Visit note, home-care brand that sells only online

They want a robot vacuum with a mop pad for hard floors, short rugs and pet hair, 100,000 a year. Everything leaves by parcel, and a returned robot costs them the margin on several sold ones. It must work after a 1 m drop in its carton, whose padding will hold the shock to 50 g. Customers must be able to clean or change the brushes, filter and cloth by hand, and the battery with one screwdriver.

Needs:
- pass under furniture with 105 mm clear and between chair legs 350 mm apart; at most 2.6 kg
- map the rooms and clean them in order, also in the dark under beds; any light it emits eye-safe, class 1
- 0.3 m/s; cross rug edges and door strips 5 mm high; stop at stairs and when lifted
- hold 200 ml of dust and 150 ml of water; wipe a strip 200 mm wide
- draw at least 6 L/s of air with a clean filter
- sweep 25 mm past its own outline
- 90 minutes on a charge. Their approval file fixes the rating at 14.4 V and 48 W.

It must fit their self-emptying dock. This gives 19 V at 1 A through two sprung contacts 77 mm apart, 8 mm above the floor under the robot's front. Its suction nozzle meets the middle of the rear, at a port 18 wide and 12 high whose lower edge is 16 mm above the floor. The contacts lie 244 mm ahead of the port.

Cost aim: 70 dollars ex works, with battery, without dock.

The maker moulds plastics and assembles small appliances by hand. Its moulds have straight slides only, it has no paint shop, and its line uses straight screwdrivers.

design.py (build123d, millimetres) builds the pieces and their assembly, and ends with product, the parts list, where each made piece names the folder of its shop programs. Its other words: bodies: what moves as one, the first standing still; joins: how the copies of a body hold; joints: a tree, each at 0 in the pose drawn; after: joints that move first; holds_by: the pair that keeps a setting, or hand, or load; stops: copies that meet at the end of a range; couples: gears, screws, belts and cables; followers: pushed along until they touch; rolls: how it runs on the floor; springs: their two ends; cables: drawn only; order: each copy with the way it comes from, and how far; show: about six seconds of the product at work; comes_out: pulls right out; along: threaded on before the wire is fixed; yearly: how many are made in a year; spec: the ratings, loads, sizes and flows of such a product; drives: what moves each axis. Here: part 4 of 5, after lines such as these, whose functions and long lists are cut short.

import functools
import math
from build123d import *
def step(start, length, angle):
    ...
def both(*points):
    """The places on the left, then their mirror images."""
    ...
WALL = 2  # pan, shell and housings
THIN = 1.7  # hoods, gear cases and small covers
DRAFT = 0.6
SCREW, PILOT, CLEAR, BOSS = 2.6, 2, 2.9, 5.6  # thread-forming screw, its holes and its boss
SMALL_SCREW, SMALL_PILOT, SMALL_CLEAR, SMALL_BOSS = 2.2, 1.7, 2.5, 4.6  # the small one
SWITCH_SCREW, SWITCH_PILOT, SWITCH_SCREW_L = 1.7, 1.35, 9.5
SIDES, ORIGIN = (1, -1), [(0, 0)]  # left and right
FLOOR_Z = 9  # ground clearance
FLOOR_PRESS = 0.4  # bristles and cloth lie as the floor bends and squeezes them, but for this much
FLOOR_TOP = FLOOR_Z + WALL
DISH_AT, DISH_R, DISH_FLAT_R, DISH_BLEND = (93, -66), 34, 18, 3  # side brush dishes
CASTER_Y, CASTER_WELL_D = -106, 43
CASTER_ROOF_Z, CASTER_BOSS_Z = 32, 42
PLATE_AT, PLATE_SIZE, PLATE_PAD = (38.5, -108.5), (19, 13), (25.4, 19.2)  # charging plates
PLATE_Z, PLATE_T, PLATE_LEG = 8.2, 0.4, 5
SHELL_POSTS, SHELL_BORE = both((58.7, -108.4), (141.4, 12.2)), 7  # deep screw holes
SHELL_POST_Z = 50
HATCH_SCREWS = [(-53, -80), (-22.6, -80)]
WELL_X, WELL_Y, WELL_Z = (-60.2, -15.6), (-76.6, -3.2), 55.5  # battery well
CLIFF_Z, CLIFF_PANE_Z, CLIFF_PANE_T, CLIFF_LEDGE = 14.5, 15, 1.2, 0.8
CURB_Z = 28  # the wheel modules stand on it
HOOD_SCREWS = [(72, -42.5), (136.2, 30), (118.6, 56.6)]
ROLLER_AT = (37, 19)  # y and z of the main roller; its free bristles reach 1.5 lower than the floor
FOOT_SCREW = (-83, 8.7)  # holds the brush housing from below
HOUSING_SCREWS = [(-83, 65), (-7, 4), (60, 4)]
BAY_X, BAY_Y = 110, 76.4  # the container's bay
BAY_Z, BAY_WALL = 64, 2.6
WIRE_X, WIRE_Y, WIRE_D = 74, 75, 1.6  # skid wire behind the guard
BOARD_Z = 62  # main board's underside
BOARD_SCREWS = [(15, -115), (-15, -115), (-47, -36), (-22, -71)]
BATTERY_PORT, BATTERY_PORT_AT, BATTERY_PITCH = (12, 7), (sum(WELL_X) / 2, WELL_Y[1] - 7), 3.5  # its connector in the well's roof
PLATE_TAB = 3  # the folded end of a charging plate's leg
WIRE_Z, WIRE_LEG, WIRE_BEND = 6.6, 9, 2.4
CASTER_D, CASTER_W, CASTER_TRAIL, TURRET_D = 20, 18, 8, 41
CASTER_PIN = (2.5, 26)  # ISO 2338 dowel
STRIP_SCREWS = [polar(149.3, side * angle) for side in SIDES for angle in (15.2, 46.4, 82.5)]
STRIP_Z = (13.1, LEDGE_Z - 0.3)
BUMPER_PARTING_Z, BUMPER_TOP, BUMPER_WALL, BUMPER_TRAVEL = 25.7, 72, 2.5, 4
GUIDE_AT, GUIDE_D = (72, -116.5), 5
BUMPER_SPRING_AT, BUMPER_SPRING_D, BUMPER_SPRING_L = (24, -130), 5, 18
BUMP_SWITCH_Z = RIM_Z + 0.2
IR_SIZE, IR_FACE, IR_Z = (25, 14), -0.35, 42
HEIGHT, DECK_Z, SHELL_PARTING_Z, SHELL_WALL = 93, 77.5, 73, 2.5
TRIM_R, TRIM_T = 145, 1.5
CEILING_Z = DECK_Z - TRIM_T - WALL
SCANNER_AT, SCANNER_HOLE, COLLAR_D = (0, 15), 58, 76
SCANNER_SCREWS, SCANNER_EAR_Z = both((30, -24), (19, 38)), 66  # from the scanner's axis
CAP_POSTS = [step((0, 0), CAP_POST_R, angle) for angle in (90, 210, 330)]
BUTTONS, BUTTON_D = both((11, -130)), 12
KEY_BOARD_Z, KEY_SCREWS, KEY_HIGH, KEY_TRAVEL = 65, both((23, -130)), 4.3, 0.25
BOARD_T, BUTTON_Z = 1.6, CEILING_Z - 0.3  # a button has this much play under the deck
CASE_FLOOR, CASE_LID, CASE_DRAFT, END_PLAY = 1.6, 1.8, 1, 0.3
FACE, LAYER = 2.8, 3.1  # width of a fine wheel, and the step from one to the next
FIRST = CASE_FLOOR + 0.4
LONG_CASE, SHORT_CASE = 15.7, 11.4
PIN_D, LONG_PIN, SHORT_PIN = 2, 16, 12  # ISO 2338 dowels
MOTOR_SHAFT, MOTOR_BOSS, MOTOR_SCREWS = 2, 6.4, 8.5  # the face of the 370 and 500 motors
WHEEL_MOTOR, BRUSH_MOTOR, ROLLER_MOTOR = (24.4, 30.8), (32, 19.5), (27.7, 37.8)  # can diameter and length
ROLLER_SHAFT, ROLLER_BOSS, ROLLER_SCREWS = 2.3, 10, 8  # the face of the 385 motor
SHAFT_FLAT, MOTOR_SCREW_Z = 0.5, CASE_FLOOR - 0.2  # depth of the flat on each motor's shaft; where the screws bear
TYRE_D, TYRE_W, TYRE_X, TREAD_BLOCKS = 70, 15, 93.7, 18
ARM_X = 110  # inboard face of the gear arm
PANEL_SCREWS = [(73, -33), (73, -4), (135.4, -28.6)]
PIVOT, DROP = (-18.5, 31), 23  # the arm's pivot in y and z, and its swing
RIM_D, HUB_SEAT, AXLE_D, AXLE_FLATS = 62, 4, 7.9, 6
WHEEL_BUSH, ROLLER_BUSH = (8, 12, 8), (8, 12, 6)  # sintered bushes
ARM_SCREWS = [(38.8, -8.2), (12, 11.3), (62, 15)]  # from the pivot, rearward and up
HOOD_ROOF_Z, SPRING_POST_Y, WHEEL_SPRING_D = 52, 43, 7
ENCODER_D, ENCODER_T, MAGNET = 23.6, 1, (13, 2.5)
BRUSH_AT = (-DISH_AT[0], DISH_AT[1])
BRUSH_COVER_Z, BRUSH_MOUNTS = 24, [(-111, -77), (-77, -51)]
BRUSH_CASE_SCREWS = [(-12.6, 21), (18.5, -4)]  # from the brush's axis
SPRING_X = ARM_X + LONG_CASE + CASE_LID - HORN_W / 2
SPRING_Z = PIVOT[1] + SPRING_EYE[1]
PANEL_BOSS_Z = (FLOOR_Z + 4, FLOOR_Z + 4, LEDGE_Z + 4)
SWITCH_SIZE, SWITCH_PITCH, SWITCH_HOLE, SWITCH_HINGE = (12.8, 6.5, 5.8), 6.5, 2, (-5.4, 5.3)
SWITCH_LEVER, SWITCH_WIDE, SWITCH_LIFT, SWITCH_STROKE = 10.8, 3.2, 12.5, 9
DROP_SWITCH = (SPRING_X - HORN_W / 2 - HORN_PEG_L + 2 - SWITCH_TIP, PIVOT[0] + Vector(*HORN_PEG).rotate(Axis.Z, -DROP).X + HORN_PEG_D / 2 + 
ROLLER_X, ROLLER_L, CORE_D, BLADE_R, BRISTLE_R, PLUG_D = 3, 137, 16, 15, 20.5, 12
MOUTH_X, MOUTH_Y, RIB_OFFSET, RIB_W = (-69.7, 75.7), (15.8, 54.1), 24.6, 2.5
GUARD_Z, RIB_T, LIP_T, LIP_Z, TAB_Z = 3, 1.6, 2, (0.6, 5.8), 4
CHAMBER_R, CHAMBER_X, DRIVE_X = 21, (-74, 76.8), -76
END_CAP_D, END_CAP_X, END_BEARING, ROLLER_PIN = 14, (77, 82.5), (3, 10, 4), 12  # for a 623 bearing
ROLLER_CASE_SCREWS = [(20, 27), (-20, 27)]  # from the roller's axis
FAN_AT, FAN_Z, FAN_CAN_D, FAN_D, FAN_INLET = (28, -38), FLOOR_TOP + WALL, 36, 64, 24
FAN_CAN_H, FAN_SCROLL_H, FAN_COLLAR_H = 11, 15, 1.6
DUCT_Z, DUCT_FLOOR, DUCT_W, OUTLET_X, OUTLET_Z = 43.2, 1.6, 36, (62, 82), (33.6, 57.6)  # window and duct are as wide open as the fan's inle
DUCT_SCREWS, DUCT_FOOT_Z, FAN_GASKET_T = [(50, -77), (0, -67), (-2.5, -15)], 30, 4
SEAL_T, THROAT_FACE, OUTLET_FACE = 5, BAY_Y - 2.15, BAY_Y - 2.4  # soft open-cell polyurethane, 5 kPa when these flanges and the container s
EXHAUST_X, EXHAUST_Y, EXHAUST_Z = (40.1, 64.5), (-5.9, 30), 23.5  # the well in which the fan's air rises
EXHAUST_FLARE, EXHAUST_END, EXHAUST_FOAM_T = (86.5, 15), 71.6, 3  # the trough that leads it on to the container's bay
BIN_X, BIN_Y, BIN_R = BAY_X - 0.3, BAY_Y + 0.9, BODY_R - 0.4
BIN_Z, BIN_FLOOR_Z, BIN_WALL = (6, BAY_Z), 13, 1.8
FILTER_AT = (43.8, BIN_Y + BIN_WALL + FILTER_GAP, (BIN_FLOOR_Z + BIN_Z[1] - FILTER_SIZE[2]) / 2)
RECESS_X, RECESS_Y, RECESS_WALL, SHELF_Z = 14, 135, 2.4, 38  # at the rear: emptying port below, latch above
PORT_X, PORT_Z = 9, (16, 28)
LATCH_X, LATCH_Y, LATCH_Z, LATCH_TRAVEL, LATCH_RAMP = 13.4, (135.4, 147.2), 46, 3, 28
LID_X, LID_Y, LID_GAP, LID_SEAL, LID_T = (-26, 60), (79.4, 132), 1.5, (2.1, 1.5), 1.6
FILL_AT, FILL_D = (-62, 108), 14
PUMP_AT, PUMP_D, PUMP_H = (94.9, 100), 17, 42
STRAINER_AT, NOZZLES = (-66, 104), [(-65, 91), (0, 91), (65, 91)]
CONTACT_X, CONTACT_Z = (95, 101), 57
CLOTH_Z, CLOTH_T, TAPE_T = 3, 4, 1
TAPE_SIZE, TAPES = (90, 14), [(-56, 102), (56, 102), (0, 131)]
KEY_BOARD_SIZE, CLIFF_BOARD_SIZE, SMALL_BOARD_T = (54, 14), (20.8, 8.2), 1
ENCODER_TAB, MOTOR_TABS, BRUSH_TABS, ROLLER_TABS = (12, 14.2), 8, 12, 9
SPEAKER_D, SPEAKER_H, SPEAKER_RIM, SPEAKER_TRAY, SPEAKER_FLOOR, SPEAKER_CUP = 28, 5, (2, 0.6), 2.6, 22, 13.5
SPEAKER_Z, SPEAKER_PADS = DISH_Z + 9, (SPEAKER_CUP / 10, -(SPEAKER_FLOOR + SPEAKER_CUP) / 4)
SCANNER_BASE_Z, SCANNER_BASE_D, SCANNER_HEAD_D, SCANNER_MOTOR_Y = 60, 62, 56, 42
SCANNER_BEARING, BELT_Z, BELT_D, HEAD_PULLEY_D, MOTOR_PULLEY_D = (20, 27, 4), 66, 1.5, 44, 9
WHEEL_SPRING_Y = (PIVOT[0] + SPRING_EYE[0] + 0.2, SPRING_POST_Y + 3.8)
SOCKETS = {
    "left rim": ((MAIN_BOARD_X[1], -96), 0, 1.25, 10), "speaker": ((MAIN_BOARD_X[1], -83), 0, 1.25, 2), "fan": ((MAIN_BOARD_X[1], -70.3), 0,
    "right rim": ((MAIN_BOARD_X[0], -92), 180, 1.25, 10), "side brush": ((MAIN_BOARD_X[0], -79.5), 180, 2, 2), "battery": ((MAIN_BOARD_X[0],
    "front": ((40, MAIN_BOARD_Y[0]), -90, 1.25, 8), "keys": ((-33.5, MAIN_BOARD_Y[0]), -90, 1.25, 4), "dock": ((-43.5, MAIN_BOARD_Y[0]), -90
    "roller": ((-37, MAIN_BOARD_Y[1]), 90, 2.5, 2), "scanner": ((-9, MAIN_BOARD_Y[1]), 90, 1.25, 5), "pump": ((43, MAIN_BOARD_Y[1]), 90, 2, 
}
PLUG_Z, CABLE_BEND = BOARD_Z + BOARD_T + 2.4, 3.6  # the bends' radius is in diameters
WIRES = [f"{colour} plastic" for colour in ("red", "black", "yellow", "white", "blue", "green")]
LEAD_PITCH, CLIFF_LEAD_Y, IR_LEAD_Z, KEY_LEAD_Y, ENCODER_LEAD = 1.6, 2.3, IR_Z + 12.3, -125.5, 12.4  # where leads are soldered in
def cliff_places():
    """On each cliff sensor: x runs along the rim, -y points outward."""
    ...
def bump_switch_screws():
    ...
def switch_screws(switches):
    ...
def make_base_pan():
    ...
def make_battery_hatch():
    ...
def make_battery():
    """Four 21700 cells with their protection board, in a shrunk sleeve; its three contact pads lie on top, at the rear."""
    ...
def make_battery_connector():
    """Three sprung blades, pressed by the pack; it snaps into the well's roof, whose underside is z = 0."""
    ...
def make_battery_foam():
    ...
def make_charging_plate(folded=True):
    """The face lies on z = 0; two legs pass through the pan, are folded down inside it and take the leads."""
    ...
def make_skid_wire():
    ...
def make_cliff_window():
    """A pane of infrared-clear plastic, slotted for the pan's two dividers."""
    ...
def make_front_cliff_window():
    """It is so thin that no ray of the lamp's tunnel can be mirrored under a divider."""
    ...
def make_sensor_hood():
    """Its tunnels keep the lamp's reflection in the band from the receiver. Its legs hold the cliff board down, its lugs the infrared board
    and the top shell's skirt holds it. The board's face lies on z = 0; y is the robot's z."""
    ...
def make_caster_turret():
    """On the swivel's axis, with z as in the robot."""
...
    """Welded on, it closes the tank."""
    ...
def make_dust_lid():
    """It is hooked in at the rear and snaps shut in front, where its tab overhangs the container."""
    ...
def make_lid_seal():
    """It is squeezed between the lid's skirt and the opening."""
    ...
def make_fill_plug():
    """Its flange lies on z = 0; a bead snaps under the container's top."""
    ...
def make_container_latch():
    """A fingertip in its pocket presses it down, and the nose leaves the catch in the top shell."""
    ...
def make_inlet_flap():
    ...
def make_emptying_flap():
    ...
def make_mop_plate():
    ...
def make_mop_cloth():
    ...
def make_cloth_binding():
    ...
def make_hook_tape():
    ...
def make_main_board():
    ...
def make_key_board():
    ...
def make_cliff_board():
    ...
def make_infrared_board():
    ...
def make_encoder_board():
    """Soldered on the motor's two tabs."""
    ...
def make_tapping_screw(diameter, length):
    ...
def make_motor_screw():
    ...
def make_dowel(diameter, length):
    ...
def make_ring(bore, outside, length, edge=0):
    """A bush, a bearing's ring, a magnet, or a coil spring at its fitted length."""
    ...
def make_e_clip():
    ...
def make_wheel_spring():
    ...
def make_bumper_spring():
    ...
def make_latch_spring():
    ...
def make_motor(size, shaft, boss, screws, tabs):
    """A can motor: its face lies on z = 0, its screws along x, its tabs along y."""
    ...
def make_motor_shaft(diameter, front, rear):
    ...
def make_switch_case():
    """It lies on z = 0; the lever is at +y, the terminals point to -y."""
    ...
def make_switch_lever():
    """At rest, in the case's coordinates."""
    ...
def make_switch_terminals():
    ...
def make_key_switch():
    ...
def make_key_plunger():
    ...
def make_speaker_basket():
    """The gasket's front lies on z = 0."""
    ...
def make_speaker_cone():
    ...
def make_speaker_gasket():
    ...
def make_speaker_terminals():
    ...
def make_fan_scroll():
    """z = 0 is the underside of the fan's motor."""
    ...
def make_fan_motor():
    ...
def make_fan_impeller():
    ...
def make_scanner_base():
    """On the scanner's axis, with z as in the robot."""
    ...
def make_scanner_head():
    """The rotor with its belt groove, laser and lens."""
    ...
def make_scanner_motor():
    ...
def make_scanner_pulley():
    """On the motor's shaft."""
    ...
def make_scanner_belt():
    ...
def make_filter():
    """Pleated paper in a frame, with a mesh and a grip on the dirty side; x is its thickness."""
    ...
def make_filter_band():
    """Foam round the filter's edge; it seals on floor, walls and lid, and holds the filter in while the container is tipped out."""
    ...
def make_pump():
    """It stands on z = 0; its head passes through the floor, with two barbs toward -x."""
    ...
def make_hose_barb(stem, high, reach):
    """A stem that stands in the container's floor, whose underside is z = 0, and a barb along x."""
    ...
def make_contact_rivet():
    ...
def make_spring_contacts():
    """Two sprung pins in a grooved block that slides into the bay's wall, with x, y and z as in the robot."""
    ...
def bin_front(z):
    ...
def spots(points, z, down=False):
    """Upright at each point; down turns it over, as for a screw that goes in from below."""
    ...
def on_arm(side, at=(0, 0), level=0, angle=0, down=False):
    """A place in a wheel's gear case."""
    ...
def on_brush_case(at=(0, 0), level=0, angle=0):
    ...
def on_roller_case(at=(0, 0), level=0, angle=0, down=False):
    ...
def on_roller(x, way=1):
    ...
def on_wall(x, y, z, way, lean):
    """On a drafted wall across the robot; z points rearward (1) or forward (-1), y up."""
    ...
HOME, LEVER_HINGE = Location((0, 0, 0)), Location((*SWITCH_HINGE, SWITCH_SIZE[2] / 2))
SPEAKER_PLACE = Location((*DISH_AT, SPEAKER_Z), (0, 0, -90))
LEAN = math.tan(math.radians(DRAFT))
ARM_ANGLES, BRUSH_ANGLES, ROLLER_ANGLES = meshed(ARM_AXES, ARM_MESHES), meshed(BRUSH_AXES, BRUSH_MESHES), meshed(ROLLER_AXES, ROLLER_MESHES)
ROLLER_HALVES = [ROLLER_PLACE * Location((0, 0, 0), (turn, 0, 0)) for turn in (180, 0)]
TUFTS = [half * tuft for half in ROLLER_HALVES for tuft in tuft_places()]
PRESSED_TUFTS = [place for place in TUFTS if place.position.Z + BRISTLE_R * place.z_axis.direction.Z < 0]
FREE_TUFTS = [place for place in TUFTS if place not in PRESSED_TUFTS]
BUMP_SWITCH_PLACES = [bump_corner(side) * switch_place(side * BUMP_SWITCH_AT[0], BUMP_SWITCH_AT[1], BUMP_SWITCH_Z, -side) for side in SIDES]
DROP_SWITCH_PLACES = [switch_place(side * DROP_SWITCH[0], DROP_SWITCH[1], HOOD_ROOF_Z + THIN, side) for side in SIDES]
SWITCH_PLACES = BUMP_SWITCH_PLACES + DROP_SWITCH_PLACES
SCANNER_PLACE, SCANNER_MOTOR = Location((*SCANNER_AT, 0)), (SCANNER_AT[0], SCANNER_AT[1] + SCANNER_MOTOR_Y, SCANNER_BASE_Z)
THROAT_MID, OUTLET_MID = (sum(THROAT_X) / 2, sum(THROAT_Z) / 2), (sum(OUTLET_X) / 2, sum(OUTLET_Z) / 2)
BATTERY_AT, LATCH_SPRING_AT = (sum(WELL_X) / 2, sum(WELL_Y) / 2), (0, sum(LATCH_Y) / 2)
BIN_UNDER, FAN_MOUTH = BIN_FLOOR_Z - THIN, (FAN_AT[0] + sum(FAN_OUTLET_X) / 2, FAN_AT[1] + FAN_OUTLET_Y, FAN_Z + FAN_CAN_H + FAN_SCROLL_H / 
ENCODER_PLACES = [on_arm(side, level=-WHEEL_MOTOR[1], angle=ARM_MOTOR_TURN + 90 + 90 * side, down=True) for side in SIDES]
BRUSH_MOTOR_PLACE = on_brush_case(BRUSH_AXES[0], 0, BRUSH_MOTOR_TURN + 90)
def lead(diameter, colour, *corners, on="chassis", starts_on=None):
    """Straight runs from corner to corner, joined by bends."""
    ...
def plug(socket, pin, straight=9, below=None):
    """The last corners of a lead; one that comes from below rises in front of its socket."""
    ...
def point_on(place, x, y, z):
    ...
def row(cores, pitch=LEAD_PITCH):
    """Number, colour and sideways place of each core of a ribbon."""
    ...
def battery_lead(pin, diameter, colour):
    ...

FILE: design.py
def paired_leads(k):
    """The plus (0) or the minus (1) wire of each pair."""
    colour, side = WIRES[k], SIDES[k]
    brush = point_on(BRUSH_MOTOR_PLACE, 0, side * BRUSH_TABS, -BRUSH_MOTOR[1] - 3)
    roller = point_on(on_roller_case(ROLLER_AXES[0]), 0, side * ROLLER_TABS, -ROLLER_MOTOR[1] - 2)
    leg, tail, pump = side * (PLATE_AT[0] - PLATE_SIZE[0] / 2 + PLATE_TAB), BAY_Y - BAY_WALL - 4, (PUMP_AT[0] - 3 * side, PUMP_AT[1])
    past = EXHAUST_FLARE[0] + 2
    solder = point_on(SPEAKER_PLACE, -side * SPEAKER_PADS[0], SPEAKER_PADS[1], -SPEAKER_TRAY - 1.7)
    *rise, end = plug("dock", 2 - k, 10, 50 + 2 * side)
    return [
        battery_lead(1 + 2 * k, 1.8, colour),
        lead(1.2, colour, (leg, PLATE_AT[1], PLATE_Z + WALL + PLATE_T), (leg, PLATE_AT[1], 50 + 2 * side), (end[0], PLATE_AT[1], 50 + 2 * side), *rise, end),
        lead(1.2, colour, brush, (*brush[:2], PLUG_Z + 3), *plug("side brush", 1 + k, 14)),
        lead(1.6, colour, roller, (roller[0], 24, roller[2]), *([] if side > 0 else [(roller[0] - 1, 6, PLUG_Z)]), *plug("roller", 1 + k, 20)),
        lead(1, colour, (CONTACT_X[k], tail, CONTACT_Z), (CONTACT_X[k], tail, PLUG_Z + 1.5 * k), (past, tail, PLUG_Z + 1.5 * k), (past, EXHAUST_FLARE[1] - 1.5, PLUG_Z + 1.5 * k),
             (EXHAUST_X[1] + 4, EXHAUST_Y[0] - 8 - 2 * k, PLUG_Z), *plug("pump", 2 - k, 16 - 2 * k)),
        lead(1, colour, (CONTACT_X[k], BIN_Y + 4.5, CONTACT_Z), (CONTACT_X[k], BIN_Y + 9, CONTACT_Z), (pump[0], pump[1] - 7, CONTACT_Z + 4), (*pump, CONTACT_Z + 4), (*pump, BIN_FLOOR_Z + PUMP_H), on="container"),
        lead(1, colour, solder, (DISH_AT[0] - 20, *solder[1:]), *plug("speaker", 2 - k, 18, SPEAKER_Z + 8)),
    ]


def middle_leads():
    """From the battery's thermistor, the front sensors, the keys, the fan and the scanner. The two ribbons to the top shell hang in loops, so that it can be lifted to unplug them."""
    tower, leads = cliff_places()[0], [battery_lead(2, 1, WIRES[3])]
    for k, colour, aside in row(4):
        fan, keys = (*step(FAN_AT, FAN_CAN_D / 2, 3 * aside - 42), FAN_Z + FAN_CAN_H - 2), (aside, KEY_LEAD_Y)
        leads += [lead(0.9, colour, *(point_on(tower, -aside, CLIFF_LEAD_Y, z) for z in (CURB_Z, 38 + 0.7 * aside)), *plug("front", 5 + k, 10, 48 + 0.7 * aside)),
                  lead(0.9, colour, *(point_on(tower, aside, IR_FACE + SMALL_BOARD_T + out, IR_LEAD_Z) for out in (0, 5.5 - 0.7 * aside)), *plug("front", 1 + k, 10, IR_LEAD_Z - 0.7 * aside)),
                  lead(0.9, colour, (*keys, KEY_BOARD_Z), (*keys, 38.5 - 0.7 * aside), *plug("keys", 1 + k, 9, 38.5 - 0.7 * aside)),
                  lead(1.4, colour, fan, (64 + aside, -76, fan[2]), (64 + aside, -76, 45), *plug("fan", 1 + k, 12, 55))]
    for k, colour, aside in row(5, 1.25):
        base = (SOCKETS["scanner"][0][0] - aside, 0)
        leads.append(lead(0.9, colour, (*base, SCANNER_BASE_Z), (*base, 26), *plug("scanner", 1 + k, 9, 26)))
    return leads


def hoses():
    """From the tank to the pump, and on from nozzle to nozzle."""
    z, (x, y), row = BIN_UNDER - 2.6, PUMP_AT, NOZZLES[0][1]
    runs = [[(STRAINER_AT[0] + 8, STRAINER_AT[1]), (x - 32, STRAINER_AT[1]), (x - 14, y + 2.5), (x - 5.5, y + 2.5)],
            [(x - 5.5, y - 2.5), (x - 10, y - 2.5), (NOZZLES[2][0] + 10.5, row), (NOZZLES[2][0] + 6, row)],
            *([(here[0] - 6, row), (there[0] + 6, row)] for there, here in zip(NOZZLES, NOZZLES[1:]))]
    return [lead(3.2, "clear", *((*corner, z) for corner in run), on="container") for run in runs]


if __name__ == "__main__":
    screw_8, screw_10 = (make_tapping_screw(SCREW, length) for length in (8, 9.5))
    switch_screw = make_tapping_screw(SWITCH_SCREW, SWITCH_SCREW_L)
    small_screw_6, small_screw_10 = (make_tapping_screw(SMALL_SCREW, length) for length in (6.5, 9.5))
    motor_screw, long_pin, short_pin = make_motor_screw(), make_dowel(PIN_D, LONG_PIN), make_dowel(PIN_D, SHORT_PIN)
    charging_plate, cliff_window, cliff_board, infrared_board = make_charging_plate(), make_cliff_window(), make_cliff_board(), make_infrared_board()
    sensor_hood = make_sensor_hood()
    pinion, cluster_gear, last_cluster, wheel_gear = make_motor_pinion(), make_cluster_gear(), make_last_cluster(), make_wheel_gear()
    wheel_motor = make_motor(WHEEL_MOTOR, MOTOR_SHAFT, MOTOR_BOSS, MOTOR_SCREWS, MOTOR_TABS)
    wheel_shaft = make_motor_shaft(MOTOR_SHAFT, FIRST + LAYER + 0.4, WHEEL_MOTOR[1] + 6)
    hub, tyre, wheel_bush, wheel_spring = make_wheel_hub(), make_tyre(), make_ring(*WHEEL_BUSH, 0.3), make_wheel_spring()
    encoder_board, magnet = make_encoder_board(), make_ring(MOTOR_SHAFT + 0.05, *MAGNET)
    switch_case, switch_lever, switch_terminals, bumper_spring = make_switch_case(), make_switch_lever(), make_switch_terminals(), make_bumper_spring()
    roller_half, blade, tuft, pressed_tuft, bundle = make_roller_half(), make_roller_blade(), make_tuft(), make_pressed_tuft(), make_bristle_bundle()
    button, key_switch, key_plunger = make_button(), make_key_switch(), make_key_plunger()
    nozzle, rivet, tape = make_hose_barb(2.5, THIN + 0.8, (-6, 6)), make_contact_rivet(), make_hook_tape()

    assembly = Compound(children=[
        HOME * make_base_pan(),  # Base pan-1
        *[place * charging_plate for place in spots(both(PLATE_AT), PLATE_Z - PLATE_T)],  # Charging plate
        Location((0, WIRE_Y, WIRE_Z)) * make_skid_wire(),  # Skid wire-1
        cliff_places()[0] * Location((0, 0, CLIFF_PANE_Z)) * make_front_cliff_window(),  # Front cliff window-1
        *[place * Location((0, 0, CLIFF_PANE_Z)) * cliff_window for place in cliff_places()[1:]],  # Cliff window
        *[place * Location((0, 0, CURB_Z), (0, 180, 0)) * cliff_board for place in cliff_places()],  # Cliff board
        *[place * Location((0, IR_FACE + SMALL_BOARD_T, IR_Z + IR_SIZE[1] / 2), (90, 0, 0)) * infrared_board for place in cliff_places()],  # Infrared board
        *[place * Location((0, IR_FACE, 0), (90, 0, 0)) * sensor_hood for place in cliff_places()],  # Sensor hood
        HOME * make_battery_hatch(),  # Battery hatch-1
        *[place * screw_8 for place in spots(HATCH_SCREWS, FLOOR_Z + 2.6, True)],  # Hatch screw
        Location((*BATTERY_AT, FLOOR_TOP)) * make_battery(),  # Battery-1
        Location((BATTERY_AT[0], BATTERY_AT[1] - 6, WELL_Z - 2)) * make_battery_foam(),  # Battery foam-1
        Location((*BATTERY_PORT_AT, WELL_Z)) * make_battery_connector(),  # Battery connector-1
        SPEAKER_PLACE * make_speaker_basket(),  # Speaker basket-1
        SPEAKER_PLACE * make_speaker_cone(),  # Speaker cone-1
        SPEAKER_PLACE * make_speaker_gasket(),  # Speaker gasket-1
        SPEAKER_PLACE * make_speaker_terminals(),  # Speaker terminals-1
        HOME * make_spring_contacts(),  # Spring contacts-1
        Location((0, 0, BOARD_Z)) * make_main_board(),  # Main board-1
        *[place * small_screw_6 for place in spots(BOARD_SCREWS, BOARD_Z + BOARD_T)],  # Board screw

        Location((0, CASTER_Y, 0)) * make_caster_turret(),  # Caster turret-1
        Location((0, CASTER_Y, CASTER_ROOF_Z)) * make_caster_stem(),  # Caster stem-1
        Location((0, CASTER_Y, CASTER_BOSS_Z + 0.17), (0, 0, -90)) * make_e_clip(),  # Caster clip-1
        Location((0, CASTER_Y + CASTER_TRAIL, CASTER_D / 2), (0, 90, 0)) * make_caster_roller(),  # Caster roller-1
        Location((-CASTER_PIN[1] / 2, CASTER_Y + CASTER_TRAIL, CASTER_D / 2), (0, 90, 0)) * make_dowel(*CASTER_PIN),  # Caster pin-1

        HOME * make_left_wheel_hood(),  # Left wheel hood-1
        HOME * make_right_wheel_hood(),  # Right wheel hood-1
        HOME * make_left_wheel_panel(),  # Left wheel panel-1
        HOME * make_right_wheel_panel(),  # Right wheel panel-1
        *[Location((side * x, y, top - WALL), (180, 0, 0)) * small_screw_6 for side in SIDES for (x, y), top in zip(PANEL_SCREWS, PANEL_BOSS_Z)],  # Panel screw
        *[place * screw_8 for place in spots(both(*HOOD_SCREWS), CURB_Z + WALL)],  # Hood screw
        on_arm(1) * make_left_gear_case(),  # Left gear case-1
        on_arm(-1, angle=180) * make_right_gear_case(),  # Right gear case-1
        on_arm(1) * make_left_gear_cover(),  # Left gear cover-1
        on_arm(-1, angle=180) * make_right_gear_cover(),  # Right gear cover-1
        *[on_arm(side, at, LONG_CASE + CASE_LID) * small_screw_10 for side in SIDES for at in ARM_SCREWS],  # Gear cover screw
        *[on_arm(side, angle=ARM_MOTOR_TURN + 90) * wheel_motor for side in SIDES],  # Wheel motor
        *[on_arm(side, angle=ARM_ANGLES[0]) * wheel_shaft for side in SIDES],  # Wheel motor shaft
        *[on_arm(side, at, MOTOR_SCREW_Z) * motor_screw for side in SIDES for at in motor_holes((0, 0), ARM_MOTOR_TURN, MOTOR_SCREWS)],  # Motor screw
        *[place * encoder_board for place in ENCODER_PLACES],  # Encoder board
        *[on_arm(side, level=-WHEEL_MOTOR[1] - 3.2, down=True) * magnet for side in SIDES],  # Encoder magnet
        *[on_arm(side, level=FIRST - 0.2, angle=ARM_ANGLES[0]) * pinion for side in SIDES],  # Motor pinion
        *[on_arm(side, at, pin_ends(LONG_CASE, LONG_PIN)[0] + 0.05) * long_pin for side in SIDES for at in ARM_AXES[1:4]],  # Long gear pin
        *[on_arm(side, ARM_AXES[k + 1], FIRST + k * LAYER, ARM_ANGLES[k + 1]) * cluster_gear for side in SIDES for k in (0, 1)],  # Cluster gear
        *[on_arm(side, ARM_AXES[3], FIRST + 2 * LAYER, ARM_ANGLES[3]) * last_cluster for side in SIDES],  # Last cluster
        *[on_arm(side, ARM_AXES[4]) * wheel_gear for side in SIDES],  # Wheel gear
        *[on_arm(side, ARM_AXES[4], 1 - WHEEL_BUSH[2]) * wheel_bush for side in SIDES],  # Wheel bush
        *[on_arm(side, ARM_AXES[4], TYRE_X - ARM_X) * hub for side in SIDES],  # Wheel hub
        *[on_arm(side, ARM_AXES[4], TYRE_X - ARM_X) * tyre for side in SIDES],  # Tyre
        *[on_arm(side, ARM_AXES[4], TYRE_X - ARM_X + HUB_SEAT - 1.6, down=True) * screw_8 for side in SIDES],  # Hub screw
        *[Location((side * SPRING_X, WHEEL_SPRING_Y[0], SPRING_Z), (-90, 0, 0)) * wheel_spring for side in SIDES],  # Wheel spring

        HOME * make_bumper(),  # Bumper-1
        HOME * make_bumper_strip(),  # Bumper strip-1
        HOME * make_infrared_band(),  # Infrared band-1
        *[place * small_screw_6 for place in spots(STRIP_SCREWS, STRIP_Z[0] + 1.4, True)],  # Strip screw
        *[Location((x, y, BUMPER_PARTING_Z), (90, 0, 0)) * bumper_spring for x, y in both(BUMPER_SPRING_AT)],  # Bumper spring
        *[place * switch_case for place in SWITCH_PLACES],  # Switch
        *[place * switch_terminals for place in SWITCH_PLACES],  # Switch terminals
        *[place * switch_lever for place in SWITCH_PLACES],  # Switch lever
        *[place * switch_screw for place in spots(bump_switch_screws(), BUMP_SWITCH_Z + SWITCH_SIZE[2]) + spots(switch_screws(both(DROP_SWITCH)), HOOD_ROOF_Z + THIN + SWITCH_SIZE[2])],  # Switch screw

        on_brush_case() * make_brush_gear_case(),  # Brush gear case-1
        on_brush_case() * make_brush_gear_cover(),  # Brush gear cover-1
        *[on_brush_case(at, SHORT_CASE + CASE_LID) * small_screw_6 for at in BRUSH_CASE_SCREWS],  # Brush case screw
        *[place * small_screw_6 for place in spots(BRUSH_MOUNTS, BRUSH_COVER_Z + CASE_LID)],  # Brush drive screw
        BRUSH_MOTOR_PLACE * make_motor(BRUSH_MOTOR, MOTOR_SHAFT, MOTOR_BOSS, MOTOR_SCREWS, BRUSH_TABS),  # Brush motor-1
        on_brush_case(BRUSH_AXES[0], 0, BRUSH_ANGLES[0]) * make_motor_shaft(MOTOR_SHAFT, FIRST + LAYER + 0.4, BRUSH_MOTOR[1]),  # Brush motor shaft-1
        *[on_brush_case(at, MOTOR_SCREW_Z) * motor_screw for at in motor_holes(BRUSH_AXES[0], BRUSH_MOTOR_TURN, MOTOR_SCREWS)],  # Motor screw
        on_brush_case(BRUSH_AXES[0], FIRST - 0.2, BRUSH_ANGLES[0]) * pinion,  # Motor pinion-3
        *[on_brush_case(at, pin_ends(SHORT_CASE, SHORT_PIN)[0] + 0.05) * short_pin for at in BRUSH_AXES[1:]],  # Short gear pin
        *[on_brush_case(BRUSH_AXES[k + 1], FIRST + k * LAYER, BRUSH_ANGLES[k + 1]) * cluster_gear for k in (0, 1)],  # Cluster gear
        on_brush_case() * make_brush_gear(),  # Brush gear-1
        Location((*BRUSH_AT, 0)) * make_side_brush(),  # Side brush-1
        *[Location((*BRUSH_AT, 0)) * place * bundle for place in brush_arm_places()],  # Bristle bundle

        HOME * make_brush_housing(),  # Brush housing-1
        *[place * screw_8 for place in spots(HOUSING_SCREWS, ROLLER_AT[1] + WALL) + spots([FOOT_SCREW], FLOOR_Z + 3, True)],  # Housing screw
        on_wall(THROAT_MID[0], THROAT_FACE - (THROAT_MID[1] - ROLLER_AT[1]) * LEAN, THROAT_MID[1], 1, DRAFT) * make_throat_seal(),  # Throat seal-1
        on_roller_case() * make_roller_gear_case(),  # Roller gear case-1
        on_roller_case() * make_roller_gear_cover(),  # Roller gear cover-1
        *[on_roller_case(at, DRIVE_X - CHAMBER_X[0] + 0.28, down=True) * small_screw_10 for at in ROLLER_CASE_SCREWS],  # Roller case screw
        on_roller_case(ROLLER_AXES[0]) * make_motor(ROLLER_MOTOR, ROLLER_SHAFT, ROLLER_BOSS, ROLLER_SCREWS, ROLLER_TABS),  # Roller motor-1
        on_roller_case(ROLLER_AXES[0], 0, ROLLER_ANGLES[0]) * make_motor_shaft(ROLLER_SHAFT, SHORT_CASE - END_PLAY, ROLLER_MOTOR[1]),  # Roller motor shaft-1
        *[on_roller_case(at, MOTOR_SCREW_Z) * motor_screw for at in motor_holes(ROLLER_AXES[0], 90, ROLLER_SCREWS)],  # Motor screw
        on_roller_case(ROLLER_AXES[0], SHORT_CASE - END_PLAY - 4, ROLLER_ANGLES[0]) * make_roller_pinion(),  # Roller pinion-1
        on_roller_case(ROLLER_AXES[1], pin_ends(SHORT_CASE, SHORT_PIN)[0] + 0.05) * short_pin,  # Short gear pin-4
        on_roller_case(ROLLER_AXES[1], SHORT_CASE - END_PLAY + 0.1, ROLLER_ANGLES[1], down=True) * make_roller_cluster(),  # Roller cluster-1
        on_roller_case() * make_roller_gear(),  # Roller gear-1
        on_roller_case(level=1 - ROLLER_BUSH[2]) * make_ring(*ROLLER_BUSH, 0.3),  # Roller bush-1
        *[place * roller_half for place in ROLLER_HALVES],  # Roller half
        *[place * blade for place in ROLLER_HALVES],  # Roller blade
        *[place * tuft for place in FREE_TUFTS],  # Tuft
        *[place * pressed_tuft for place in PRESSED_TUFTS],  # Pressed tuft
        on_roller(ROLLER_X - ROLLER_L / 2, -1) * make_drive_plug(),  # Drive plug-1
        on_roller(ROLLER_X + ROLLER_L / 2) * make_idle_plug(),  # Idle plug-1
        on_roller(END_CAP_X[0] + END_BEARING[2] - ROLLER_PIN) * make_dowel(END_BEARING[0], ROLLER_PIN),  # Roller pin-1
        on_roller(END_CAP_X[0]) * make_ring(END_BEARING[0], 5.2, END_BEARING[2]),  # Roller bearing inner-1
        on_roller(END_CAP_X[0]) * make_ring(5.3, *END_BEARING[1:]),  # Roller bearing outer-1
        on_roller(END_CAP_X[0]) * make_roller_end_cap(),  # Roller end cap-1
        HOME * make_brush_guard(),  # Brush guard-1
        on_wall(ROLLER_X, MOUTH_Y[1] + (LIP_Z[0] - GUARD_Z) * LEAN, LIP_Z[0], -1, -DRAFT) * make_guard_lip(),  # Guard lip-1

        Location((*FAN_AT, FLOOR_TOP)) * make_fan_cup(),  # Fan cup-1
        Location((*FAN_AT, FAN_Z)) * make_fan_motor(),  # Fan motor-1
        Location((*FAN_AT, FAN_Z)) * make_fan_scroll(),  # Fan scroll-1
        Location((*FAN_AT, FAN_Z)) * make_fan_impeller(),  # Fan impeller-1
        Location((*FAN_AT, FAN_Z + FAN_CAN_H + FAN_SCROLL_H + FAN_COLLAR_H)) * make_fan_gasket(),  # Fan gasket-1
        Location((0, 0, CEILING_Z - EXHAUST_FOAM_T)) * make_exhaust_foam(),  # Exhaust foam-1
        HOME * make_air_duct(),  # Air duct-1
        HOME * make_duct_lid(),  # Duct lid-1
        *[place * screw_8 for place in spots(DUCT_SCREWS, DUCT_FOOT_Z + WALL)],  # Duct screw
        on_wall(OUTLET_MID[0], OUTLET_FACE - (OUTLET_MID[1] - DUCT_Z) * LEAN, OUTLET_MID[1], 1, DRAFT) * make_outlet_seal(),  # Outlet seal-1

        HOME * make_top_shell(),  # Top shell-1
        *[place * screw_10 for place in spots(SHELL_POSTS, SHELL_POST_Z - WALL, True)],  # Shell screw
        Location((0, 0, DECK_Z - TRIM_T)) * make_top_trim(),  # Top trim-1
        SCANNER_PLACE * make_turret_cap(),  # Turret cap-1
        *[place * switch_screw for place in spots(around_scanner(CAP_POSTS), CEILING_Z, True)],  # Cap screw
        SCANNER_PLACE * make_scanner_base(),  # Scanner base-1
        Location((*SCANNER_AT, BELT_Z - SCANNER_BEARING[2] / 2)) * make_ring(SCANNER_BEARING[0], 23.4, SCANNER_BEARING[2]),  # Scanner bearing inner-1
        Location((*SCANNER_AT, BELT_Z - SCANNER_BEARING[2] / 2)) * make_ring(23.5, *SCANNER_BEARING[1:]),  # Scanner bearing outer-1
        SCANNER_PLACE * make_scanner_head(),  # Scanner head-1
        Location(SCANNER_MOTOR) * make_scanner_motor(),  # Scanner motor-1
        Location(SCANNER_MOTOR) * make_scanner_pulley(),  # Scanner pulley-1
        Location((*SCANNER_AT, BELT_Z)) * make_scanner_belt(),  # Scanner belt-1

        *[place * screw_8 for place in spots(around_scanner(SCANNER_SCREWS), SCANNER_EAR_Z - WALL, True)],  # Scanner screw
        *[place * button for place in spots(BUTTONS, BUTTON_Z)],  # Button
        *[place * key_switch for place in spots(BUTTONS, KEY_BOARD_Z + BOARD_T)],  # Key switch
        *[place * key_plunger for place in spots(BUTTONS, KEY_BOARD_Z + BOARD_T)],  # Key plunger
        Location((0, BUTTONS[0][1], KEY_BOARD_Z)) * make_key_board(),  # Key board-1
        *[place * small_screw_6 for place in spots(KEY_SCREWS, KEY_BOARD_Z, True)],  # Key board screw

        HOME * make_container(),  # Container-1
        HOME * make_container_top(),  # Container top-1
        HOME * make_dust_lid(),  # Dust lid-1
        Location((0, 0, BIN_Z[1] + BIN_WALL - LID_SEAL[1])) * make_lid_seal(),  # Lid seal-1
        Location((*FILL_AT, BIN_Z[1] + BIN_WALL)) * make_fill_plug(),  # Fill plug-1
        HOME * make_container_latch(),  # Container latch-1
        Location((*LATCH_SPRING_AT, SHELF_Z)) * make_latch_spring(),  # Latch spring-1
        Location(FILTER_AT) * make_filter(),  # Filter-1
        Location(FILTER_AT) * make_filter_band(),  # Filter band-1
        on_wall(THROAT_MID[0], bin_front(THROAT_MID[1]) + BIN_WALL, THROAT_MID[1], 1, DRAFT) * make_inlet_flap(),  # Inlet flap-1
        on_wall(0, RECESS_Y + (sum(PORT_Z) / 2 - BIN_Z[0]) * LEAN, sum(PORT_Z) / 2, 1, -DRAFT) * make_emptying_flap(),  # Emptying flap-1
        Location((*PUMP_AT, BIN_FLOOR_Z)) * make_pump(),  # Pump-1
        Location((*STRAINER_AT, BIN_UNDER)) * make_hose_barb(5, THIN + 0.5, (0, 8)),  # Tank outlet-1
        *[place * nozzle for place in spots(NOZZLES[1:], BIN_UNDER)],  # Drip nozzle
        Location((*NOZZLES[0], BIN_UNDER)) * make_hose_barb(2.5, THIN + 0.8, (0, 6)),  # End nozzle-1
        *[on_wall(x, bin_front(CONTACT_Z), CONTACT_Z, -1, 0) * rivet for x in CONTACT_X],  # Contact rivet
        HOME * make_mop_plate(),  # Mop plate-1
        *[place * tape for place in spots(TAPES, CLOTH_Z)],  # Hook tape
        Location((0, 0, -FLOOR_PRESS)) * make_mop_cloth(),  # Mop cloth-1
        Location((0, 0, -FLOOR_PRESS)) * make_cloth_binding(),  # Cloth binding-1
    ])


def made(name, material, finish, **more):
    return {name: {"folder": name.lower().replace(" ", "_"), "material": material, "finish": finish, **more}}


def bought(name, what, material=None, finish=None, grams=None, **more):
    known = {"material": material, "finish": finish, "grams": grams}
    return {name: {"bought": what, **{key: value for key, value in known.items() if value}, **more}}


def motor_threads(spacing):
    return [{"male": False, "d": 2.5, "pitch": 0.45, "from": [side * spacing, 0, 0], "to": [side * spacing, 0, -3.2]} for side in SIDES]


def copies(name, first, last=None):
    return [f"{name}-{number}" for number in range(first, (last or first) + 1)]


def switch_parts(number):
    return [f"{part}-{number}" for part in ("Switch", "Switch lever", "Switch terminals")]


def put(names, way=None, travel=40, **more):
    return {"put": [names] if isinstance(names, str) else names, **({"from": list(way), "travel": travel} if way else {}), **more}


def hinge(name, on, place, **more):
    """It turns about the z of a place, and moves the body of the same name."""
    return {"name": name, "type": "hinge", "on": on, "moves": name, "at": list(place.position), "axis": list(place.z_axis.direction), **more}


def gear_train(names, gears, meshes):
    """Names and copies run from the motor to the output; each follows the next."""
    return [{"follows": names[k], "drive": names[k + 1], "ratio": -driven / driving, "between": [gears[k], gears[k + 1]]} for k, (driving, driven) in enumerate(meshes)]


UP, DOWN, REAR, FRONT, LEFT, RIGHT = (0, 0, 1), (0, 0, -1), (0, 1, 0), (0, -1, 0), (1, 0, 0), (-1, 0, 0)
BLACK, GRAPHITE, PURPLE, SMOKE, NATURAL = "#1c1c1e plastic", "#3b3b3f plastic", "#3d1a6e plastic", "#0c0c0e plastic", "white plastic"
WHEEL_MOTOR_NAME = "brushed DC motor 370, 12 V 3 W 6000 rpm, 18 mN m stalled, double shaft with a flat"
BRUSH_MOTOR_NAME = "brushed DC motor 500, 12 V 2 W 5600 rpm, 12 mN m stalled, shaft with a flat"
ROLLER_MOTOR_NAME = "brushed DC motor 385, 12 V 9 W 9500 rpm, 50 mN m stalled, short shaft with a flat"
FAN_NAME = "brushless fan motor 14.4 V 35 W, 20000 rpm, with impeller, scroll, driver, ball bearings and tachometer"
SCANNER_NAME = "360 degree laser distance scanner 5 V 2 W, class 1, with its motor and belt"
SWITCH_NAME = "subminiature microswitch with lever, 13 x 6, 3 A, PCB"
FILTER_NAME = "pleated HEPA filter cartridge 48 x 47 x 13, with nylon pre-screen and foam edge band"
SPEAKER_NAME = "small loudspeaker 28 x 5, 8 ohm, 0.5 W"
KEY_NAME = "tactile switch 6 x 6 x 4.3, surface mount, 1.6 N"


def wheel_module(side):
    """Bodies, joints, couples, joins and order of the left (1) or right (-1) wheel module."""
    n, name, out, inboard = (1, "left", LEFT, RIGHT) if side > 0 else (2, "right", RIGHT, LEFT)
    case, cover, hood, panel = (f"{name.title()} {piece}-1" for piece in ("gear case", "gear cover", "wheel hood", "wheel panel"))
    motor, shaft, pinion, magnet, board, bush, gear, hub, tyre = (f"{piece}-{n}" for piece in ("Wheel motor", "Wheel motor shaft", "Motor pinion", "Encoder magnet", "Encoder board", "Wheel bush", "Wheel gear", "Wheel hub", "Tyre"))
    pins, cover_screws, motor_screws = copies("Long gear pin", 3 * n - 2, 3 * n), copies("Gear cover screw", 3 * n - 2, 3 * n), copies("Motor screw", 2 * n - 1, 2 * n)
    gears = [pinion, *copies("Cluster gear", 2 * n - 1, 2 * n), f"Last cluster-{n}", gear]
    arm, train = f"{name} arm", [f"{name} {part}" for part in ("rotor", "gear 1", "gear 2", "gear 3", "wheel")]
    return {
        "bodies": {arm: [case, cover, motor, board, bush, *pins, *cover_screws, *motor_screws], train[0]: [shaft, pinion, magnet], **{train[k]: [gears[k]] for k in (1, 2, 3)},
                   train[4]: [gear, hub, tyre, f"Hub screw-{n}"], f"{name} drop lever": [f"Switch lever-{n + 2}"]},
        "joints": [{"name": arm, "type": "hinge", "on": "chassis", "moves": arm, "at": [side * ARM_X, *PIVOT], "axis": list(RIGHT), "range": [0, DROP], "lifted": True},
                   *({**hinge(part, arm, on_arm(side, at, FIRST)), "axis": list(LEFT)} for part, at in zip(train, ARM_AXES)),
                   hinge(f"{name} drop lever", "chassis", DROP_SWITCH_PLACES[n - 1] * LEVER_HINGE, range=[-SWITCH_STROKE - 0.5, 0])],
        "couples": gear_train(train, gears, ARM_MESHES),
        "stops": [{"joint": arm, "at": 0, "between": [case, hood]}, {"joint": arm, "at": DROP, "between": [cover, hood]}],
        "followers": [{"joint": f"{name} drop lever", "between": [f"Switch lever-{n + 2}", cover], "toward": 1}],
        "springs": [{"copy": f"Wheel spring-{n}", "from": [arm, [side * SPRING_X, WHEEL_SPRING_Y[0], SPRING_Z]], "to": ["chassis", [side * SPRING_X, WHEEL_SPRING_Y[1], SPRING_Z]]}],
        "joins": [[bush, case, "press"], [pinion, shaft, "press"], [magnet, shaft, "glue"], [board, motor, "solder"], [tyre, hub, "press"]],
        "drives": [{"joint": train[4], "by": [motor, shaft], "rated": 0.15, "peak": 0.42, "speed": 570}],
        "order": [
            {"group": f"{name} wheel", "steps": [put(hub), put(tyre, out, 20)]},
            {"group": arm, "steps": [put(case), put(bush, inboard, 12), put([motor, shaft], inboard, 25), put(motor_screws, out, 22), put(pinion, out, 20), put(pins, out, 20),
                                     *(put(wheel, out, 32) for wheel in gears[1:]), put(cover, out, 12), put(cover_screws, out, 14), put(board, inboard, 10), put(magnet, inboard, 6),
                                     put(f"@{name} wheel", inboard, 60), put(f"Hub screw-{n}", inboard, 14)]},
            {"group": f"{name} module", "steps": [put(hood), put(f"@{arm}", DOWN, 70), put(panel, DOWN, 40), put(copies("Panel screw", 3 * n - 2, 3 * n), DOWN, 20),
                                                  put(switch_parts(n + 2), UP, 25), put(copies("Switch screw", 2 * n + 3, 2 * n + 4), UP, 25), put(f"Wheel spring-{n}", UP, 25)]},
            put(f"@{name} module", UP, 75), put(copies("Hood screw", 3 * n - 2, 3 * n), UP, 50)],
    }


MODULES = [wheel_module(side) for side in SIDES]


def of_modules(key):
    return [entry for module in MODULES for entry in module[key]]


BRUSH_TRAIN, BRUSH_GEARS = ["brush rotor", "brush gear 1", "brush gear 2", "side brush"], ["Motor pinion-3", "Cluster gear-5", "Cluster gear-6", "Brush gear-1"]
ROLLER_TRAIN, ROLLER_GEARS = ["roller rotor", "roller cluster", "roller"], ["Roller pinion-1", "Roller cluster-1", "Roller gear-1"]
SCANNER = [f"Scanner {part}-1" for part in ("base", "bearing inner", "bearing outer", "head", "motor", "pulley", "belt")]
SPEAKER = [f"Speaker {part}-1" for part in ("basket", "cone", "gasket", "terminals")]
CLIFF_PANES = ["Front cliff window-1", *copies("Cliff window", 1, 2)]
TUFT_NAMES = [f"Tuft-{FREE_TUFTS.index(place) + 1}" if place in FREE_TUFTS else f"Pressed tuft-{PRESSED_TUFTS.index(place) + 1}" for place in TUFTS]
CONTAINER = ["Container-1", "Container top-1", "Dust lid-1", "Lid seal-1", "Fill plug-1", "Filter-1", "Filter band-1", "Inlet flap-1", "Emptying flap-1", "Pump-1", "Tank outlet-1", *copies("Drip nozzle", 1, 2), "End nozzle-1", "Latch spring-1",
             *copies("Contact rivet", 1, 2), "Mop plate-1", *copies("Hook tape", 1, 3), "Mop cloth-1", "Cloth binding-1"]

product = {
    "name": "Robot vacuum with mop pad",
    "yearly": 100000,
    "pieces": {name: entry for piece in [
        *(made(name, "ABS", GRAPHITE) for name in ("Base pan", "Battery hatch", "Bumper strip", "Left wheel panel", "Right wheel panel", "Brush guard", "Mop plate", "Container latch")),
        *(made(name, "ABS", BLACK) for name in ("Top shell", "Turret cap", "Bumper", "Left wheel hood", "Right wheel hood", "Wheel hub",
                                                "Brush gear case", "Brush housing", "Air duct", "Duct lid", "Sensor hood")),
        *(made(name, "PA6", BLACK) for name in ("Left gear cover", "Right gear cover", "Brush gear cover")),
        *(made(name, "PA6-GF30", BLACK) for name in ("Left gear case", "Right gear case", "Roller gear case", "Roller gear cover")),
        *(made(name, "acetal (POM)", NATURAL) for name in ("Motor pinion", "Cluster gear", "Last cluster", "Wheel gear", "Brush gear", "Roller pinion", "Roller gear")),
        made("Roller cluster", "PA6", NATURAL),
        *(made(name, "acetal (POM)", "grey plastic") for name in ("Drive plug", "Idle plug", "Roller end cap")),
        made("Caster turret", "acetal (POM)", BLACK),
        made("Caster roller", "PA6", "#606064 plastic"),
        made("Caster stem", "cold-heading steel C10C", "zinc steel"),
        *(made(name, "PC", SMOKE) for name in ("Cliff window", "Front cliff window", "Infrared band", "Top trim")),
        made("Button", "PC", "grey plastic"),
        *(made(name, "ABS", "clear") for name in ("Container", "Container top", "Dust lid")),
        made("Roller half", "ABS", PURPLE),
        made("Roller blade", "TPE", PURPLE),
        made("Tyre", "TPE", "#707074 rubber"),
        made("Side brush", "TPU", "#9c9ca0 plastic"),
        made("Fill plug", "silicone", "grey rubber"),
        *(made(name, "rubber EPDM", "black rubber") for name in ("Fan cup", "Guard lip", "Inlet flap", "Emptying flap")),
        *(made(name, "foam", "black foam") for name in ("Throat seal", "Outlet seal", "Lid seal", "Fan gasket", "Exhaust foam", "Battery foam")),
        made("Mop cloth", "fabric", "#9ed6f2 fabric"),
        made("Charging plate", "brass C260", "nickel", set=True),
        made("Skid wire", "stainless steel 304", "stainless steel"),
        *(made(name, "spring steel", "steel") for name in ("Wheel spring", "Bumper spring")),
        made("Latch spring", "stainless steel 304", "stainless steel"),
        *(made(name, "FR4", "green") for name in ("Main board", "Key board", "Cliff board", "Infrared board", "Encoder board")),
        *(bought(name, "TAPPING 1.7x9.5") for name in ("Switch screw", "Cap screw")),
        *(bought(name, "TAPPING 2.6x8") for name in ("Hood screw", "Hub screw", "Duct screw", "Scanner screw")),
        *(bought(name, "TAPPING 2.6x8", finish="blackened steel") for name in ("Hatch screw", "Housing screw")),
        bought("Shell screw", "TAPPING 2.6x9.5", finish="blackened steel"),
        *(bought(name, "TAPPING 2.2x6.5", finish="blackened steel") for name in ("Panel screw", "Strip screw")),
        *(bought(name, "TAPPING 2.2x6.5") for name in ("Board screw", "Brush drive screw", "Brush case screw", "Key board screw")),
        *(bought(name, "TAPPING 2.2x9.5") for name in ("Gear cover screw", "Roller case screw")),
        bought("Motor screw", "ISO7045 M2.5x4"),
        bought("Long gear pin", "ISO2338 2x16"), bought("Short gear pin", "ISO2338 2x12"), bought("Caster pin", "ISO2338 2.5x26"), bought("Roller pin", "ISO2338 3x12"),
        bought("Caster clip", "DIN6799 3.2"), bought("Roller bearing inner", "BEARING 623"), bought("Roller bearing outer", "BEARING 623"),
        bought("Wheel bush", "sintered bronze bush 8 x 12 x 8", "sintered bronze", "bronze", 3.4),
        bought("Roller bush", "sintered bronze bush 8 x 12 x 6", "sintered bronze", "bronze", 2.6),
        bought("Wheel motor", WHEEL_MOTOR_NAME, "steel", "zinc steel", 50, threads=motor_threads(MOTOR_SCREWS)), bought("Wheel motor shaft", WHEEL_MOTOR_NAME, "steel", "steel", 1.1),
        bought("Brush motor", BRUSH_MOTOR_NAME, "steel", "zinc steel", 44, threads=motor_threads(MOTOR_SCREWS)), bought("Brush motor shaft", BRUSH_MOTOR_NAME, "steel", "steel", 0.6),
        bought("Roller motor", ROLLER_MOTOR_NAME, "steel", "zinc steel", 75, threads=motor_threads(ROLLER_SCREWS)), bought("Roller motor shaft", ROLLER_MOTOR_NAME, "steel", "steel", 1.6),
        bought("Encoder magnet", "bonded ferrite ring magnet 13 x 2 x 2.5, 8 poles", "ferrite", "black", 1.2),
        bought("Fan motor", FAN_NAME, "steel", "zinc steel", 78), bought("Fan scroll", FAN_NAME, "PBT-GF30", BLACK, 28), bought("Fan impeller", FAN_NAME, "PBT-GF30", NATURAL, 12),
        bought("Scanner base", SCANNER_NAME, "ABS", BLACK, 36), bought("Scanner head", SCANNER_NAME, "ABS", BLACK, 46),
        bought("Scanner bearing inner", SCANNER_NAME, "steel", "steel", 2.6), bought("Scanner bearing outer", SCANNER_NAME, "steel", "steel", 3.3),
        bought("Scanner motor", SCANNER_NAME, "steel", "zinc steel", 21.6), bought("Scanner pulley", SCANNER_NAME, "acetal (POM)", NATURAL, 0.7),
        bought("Scanner belt", SCANNER_NAME, "rubber", "black rubber", 0.4, flexible=True),
        bought("Switch", SWITCH_NAME, "pbt", BLACK, 0.45), bought("Switch lever", SWITCH_NAME, "stainless steel 301", "stainless steel", 0.1),
        bought("Switch terminals", SWITCH_NAME, "brass", "silver-plated", 0.07),
        bought("Key switch", KEY_NAME, "pa6", BLACK, 0.25), bought("Key plunger", KEY_NAME, "pom", "grey plastic", 0.03),
        bought("Battery", "lithium-ion battery pack 14.4 V 5000 mAh, 4 x 21700, with 12 A protection board, thermistor and contact pads", "PVC", "#2a62c9 plastic", 305),
        bought("Battery connector", "snap-in battery connector, 3 sprung blades at 3.5 mm, 10 A", "PA6", BLACK, 0.9),
        bought("Speaker basket", SPEAKER_NAME, "zinc steel", "zinc steel", 5.2), bought("Speaker cone", SPEAKER_NAME, "paper or polyester film", "black", 0.16, flexible=True),
        bought("Speaker gasket", SPEAKER_NAME, "grey board", "grey", 0.08), bought("Speaker terminals", SPEAKER_NAME, "epoxy board with solder pads", "green", 0.03),
        bought("Pump", "micro diaphragm water pump 12 V 1.5 W, 60 ml/min", "ABS", NATURAL, 21),
        bought("Tank outlet", "elbow hose barb 2 mm with strainer", "ABS", NATURAL, 0.3), bought("Drip nozzle", "drip nozzle with two hose barbs 2 mm", "ABS", NATURAL, 0.15),
        bought("End nozzle", "drip nozzle with one hose barb 2 mm", "ABS", NATURAL, 0.12),
        bought("Contact rivet", "contact pin 3 x 4.5 with a head of 5, nickel-plated", "brass", "nickel", 0.4),
        bought("Spring contacts", "spring-loaded connector, 2 pins at 6 mm, 2 A", "PA6", BLACK, 1.2),
        bought("Filter", FILTER_NAME, "paper", "white", 11), bought("Filter band", FILTER_NAME, "foam", "black foam", 0.4),
        *(bought(name, "tuft of nylon filaments 0.2 x 15.5, with its anchor wire", "PA6", "#232325 plastic", 0.04, flexible=True) for name in ("Tuft", "Pressed tuft")),
        bought("Bristle bundle", "bundle of nylon filaments 0.2 x 52", "PA6", "#18181a plastic", 0.35, flexible=True),
        bought("Hook tape", "self-adhesive hook and loop tape 14 x 90", "fabric", "black fabric", 0.9),
        bought("Cloth binding", "polyester binding tape, folded", "fabric", "#d6edf8 fabric", 2.5),
    ] for name, entry in piece.items()},
    "bodies": {
        "chassis": ["Base pan-1"], **MODULES[0]["bodies"], **MODULES[1]["bodies"],
        "caster": ["Caster turret-1", "Caster stem-1", "Caster clip-1", "Caster pin-1"], "caster roller": ["Caster roller-1"],
        "bumper": ["Bumper-1", "Bumper strip-1", "Infrared band-1", *copies("Strip screw", 1, 6)],
        "left bump lever": ["Switch lever-1"], "right bump lever": ["Switch lever-2"],
        "brush rotor": ["Brush motor shaft-1", "Motor pinion-3"], "brush gear 1": ["Cluster gear-5"], "brush gear 2": ["Cluster gear-6"],
        "side brush": ["Brush gear-1", "Side brush-1", *copies("Bristle bundle", 1, 3)],
        "roller rotor": ["Roller motor shaft-1", "Roller pinion-1"], "roller cluster": ["Roller cluster-1"],
        "roller": ["Roller gear-1", *copies("Roller half", 1, 2), *copies("Roller blade", 1, 2), "Drive plug-1", "Idle plug-1", "Roller pin-1", "Roller bearing inner-1", *TUFT_NAMES],
        "fan": ["Fan impeller-1"], "scanner": ["Scanner head-1", "Scanner bearing outer-1"], "scanner rotor": ["Scanner pulley-1"],
        "start button": ["Button-1", "Key plunger-1"], "home button": ["Button-2", "Key plunger-2"],
        "container": CONTAINER, "latch": ["Container latch-1"],
    },
    "joints": [
        *of_modules("joints"),
        hinge("caster", "chassis", Location((0, CASTER_Y, CASTER_ROOF_Z + 5))),
        hinge("caster roller", "caster", Location((0, CASTER_Y + CASTER_TRAIL, CASTER_D / 2), (0, 90, 0))),
        {"name": "bumper", "type": "slide", "on": "chassis", "moves": "bumper", "at": [0, GUIDE_AT[1], BUMPER_PARTING_Z], "axis": list(REAR), "range": [0, BUMPER_TRAVEL]},
        *(hinge(f"{name} bump lever", "chassis", place * LEVER_HINGE, range=[-SWITCH_STROKE - 0.5, 0]) for name, place in zip(("left", "right"), BUMP_SWITCH_PLACES)),
        *(hinge(name, "chassis", on_brush_case(at, FIRST)) for name, at in zip(BRUSH_TRAIN, BRUSH_AXES)),
        *(hinge(name, "chassis", on_roller_case(at, FIRST)) for name, at in zip(ROLLER_TRAIN, ROLLER_AXES)),
        hinge("fan", "chassis", Location((*FAN_AT, FAN_Z + FAN_CAN_H))),
        hinge("scanner", "chassis", Location((*SCANNER_AT, BELT_Z))), hinge("scanner rotor", "chassis", Location(SCANNER_MOTOR)),
        *({"name": name, "type": "slide", "on": "chassis", "moves": name, "at": [*at, CEILING_Z], "axis": list(DOWN), "range": [0, KEY_TRAVEL]} for name, at in zip(("start button", "home button"), BUTTONS)),
        {"name": "container", "type": "slide", "on": "chassis", "moves": "container", "at": [0, BIN_Y, BAY_Z], "axis": list(REAR), "range": [0, 80], "comes_out": True, "after": {"latch": LATCH_TRAVEL}, "holds_by": ["Container latch-1", "Top shell-1"]},
        {"name": "latch", "type": "slide", "on": "container", "moves": "latch", "at": [*LATCH_SPRING_AT, LATCH_Z], "axis": list(DOWN), "range": [0, LATCH_TRAVEL]},
    ],
    "stops": [
        *of_modules("stops"),
        *({"joint": "bumper", "at": at, "between": ["Bumper-1", "Base pan-1"]} for at in (0, BUMPER_TRAVEL)),
        {"joint": "latch", "at": 0, "between": ["Container latch-1", "Container top-1"]}, {"joint": "latch", "at": LATCH_TRAVEL, "between": ["Container latch-1", "Container-1"]},
    ],
    "couples": [
        *of_modules("couples"), *gear_train(BRUSH_TRAIN, BRUSH_GEARS, BRUSH_MESHES), *gear_train(ROLLER_TRAIN, ROLLER_GEARS, ROLLER_MESHES),
        {"follows": "scanner rotor", "drive": "scanner", "between": ["Scanner pulley-1", "Scanner head-1"], "belt": "Scanner belt-1"},
    ],
    "followers": [*of_modules("followers"), *({"joint": f"{name} bump lever", "between": [f"Switch lever-{n}", "Bumper-1"], "toward": 1} for n, name in ((1, "left"), (2, "right")))],
    "springs": [
        *of_modules("springs"),
        *({"copy": f"Bumper spring-{n}", "from": ["chassis", [x, y, BUMPER_PARTING_Z]], "to": ["bumper", [x, y - BUMPER_SPRING_L, BUMPER_PARTING_Z]]} for n, (x, y) in enumerate(both(BUMPER_SPRING_AT), 1)),
        {"copy": "Latch spring-1", "from": ["container", [*LATCH_SPRING_AT, SHELF_Z]], "to": ["latch", [*LATCH_SPRING_AT, LATCH_Z + 1]]},
    ],
    "joins": [
        *of_modules("joins"),
        *([name, "Base pan-1", "snap"] for name in ("Brush guard-1", "Battery connector-1")),
        *([name, "Base pan-1", "stake"] for name in copies("Charging plate", 1, 2)),
        *([name, "Base pan-1", "glue"] for name in ("Skid wire-1", "Speaker basket-1", "Battery foam-1", *CLIFF_PANES)),
        ["Caster stem-1", "Caster turret-1", "press"], ["Caster pin-1", "Caster turret-1", "snap"], ["Caster clip-1", "Caster stem-1", "snap"],
        ["Infrared band-1", "Bumper-1", "glue"], ["Top trim-1", "Top shell-1", "glue"], ["Exhaust foam-1", "Top shell-1", "glue"],
        ["Motor pinion-3", "Brush motor shaft-1", "press"], ["Side brush-1", "Brush gear-1", "press"], *(["Side brush-1", name, "overmould"] for name in copies("Bristle bundle", 1, 3)),
        ["Roller pinion-1", "Roller motor shaft-1", "press"], ["Roller bush-1", "Roller gear case-1", "press"], ["Roller half-1", "Roller half-2", "weld"],
        *([name, f"Roller half-{1 + 2 * k // len(TUFTS)}", "press"] for k, name in enumerate(TUFT_NAMES)),
        ["Roller pin-1", "Idle plug-1", "press"], ["Roller bearing inner-1", "Roller pin-1", "press"], ["Roller bearing outer-1", "Roller end cap-1", "press"],
        ["Guard lip-1", "Brush guard-1", "glue"], ["Throat seal-1", "Brush housing-1", "glue"],
        ["Fan motor-1", "Fan cup-1", "press"], ["Fan cup-1", "Base pan-1", "press"], ["Fan gasket-1", "Fan scroll-1", "glue"], ["Duct lid-1", "Air duct-1", "weld"], ["Outlet seal-1", "Air duct-1", "glue"],
        *([name, "Key board-1", "solder"] for name in copies("Key switch", 1, 2)),
        *([name, "Container-1", "weld"] for name in ("Container top-1", "Tank outlet-1")),
        ["Lid seal-1", "Dust lid-1", "glue"], ["Dust lid-1", "Container-1", "snap"], ["Fill plug-1", "Container top-1", "snap"],
        *([name, "Container-1", "glue"] for name in ("Inlet flap-1", "Emptying flap-1")),
        *([name, "Container-1", "glue"] for name in ("Pump-1", *copies("Drip nozzle", 1, 2), "End nozzle-1", *copies("Contact rivet", 1, 2))),
        ["Mop plate-1", "Container-1", "snap"], ["Cloth binding-1", "Mop cloth-1", "sew"], *([name, "Mop plate-1", "glue"] for name in copies("Hook tape", 1, 3)),
        *([name, "Mop cloth-1", "sew"] for name in copies("Hook tape", 1, 3)),
    ],
    "drives": [
        *of_modules("drives"),
        {"joint": "roller", "by": ["Roller motor-1", "Roller motor shaft-1"], "rated": 0.05, "peak": 0.3, "speed": 7200},
        {"joint": "side brush", "by": ["Brush motor-1", "Brush motor shaft-1"], "rated": 0.04, "peak": 0.28, "speed": 900},
        {"joint": "fan", "by": ["Fan motor-1", "Fan impeller-1"], "rated": 0.011, "peak": 0.02, "speed": 120000},
        {"joint": "scanner", "by": ["Scanner motor-1", "Scanner pulley-1"], "rated": 0.0025, "peak": 0.012, "speed": 2000},
    ],
    "rolls": {"along": list(FRONT), "wheels": [["left wheel", "Tyre-1"], ["right wheel", "Tyre-2"], ["caster roller", "Caster roller-1"]]},
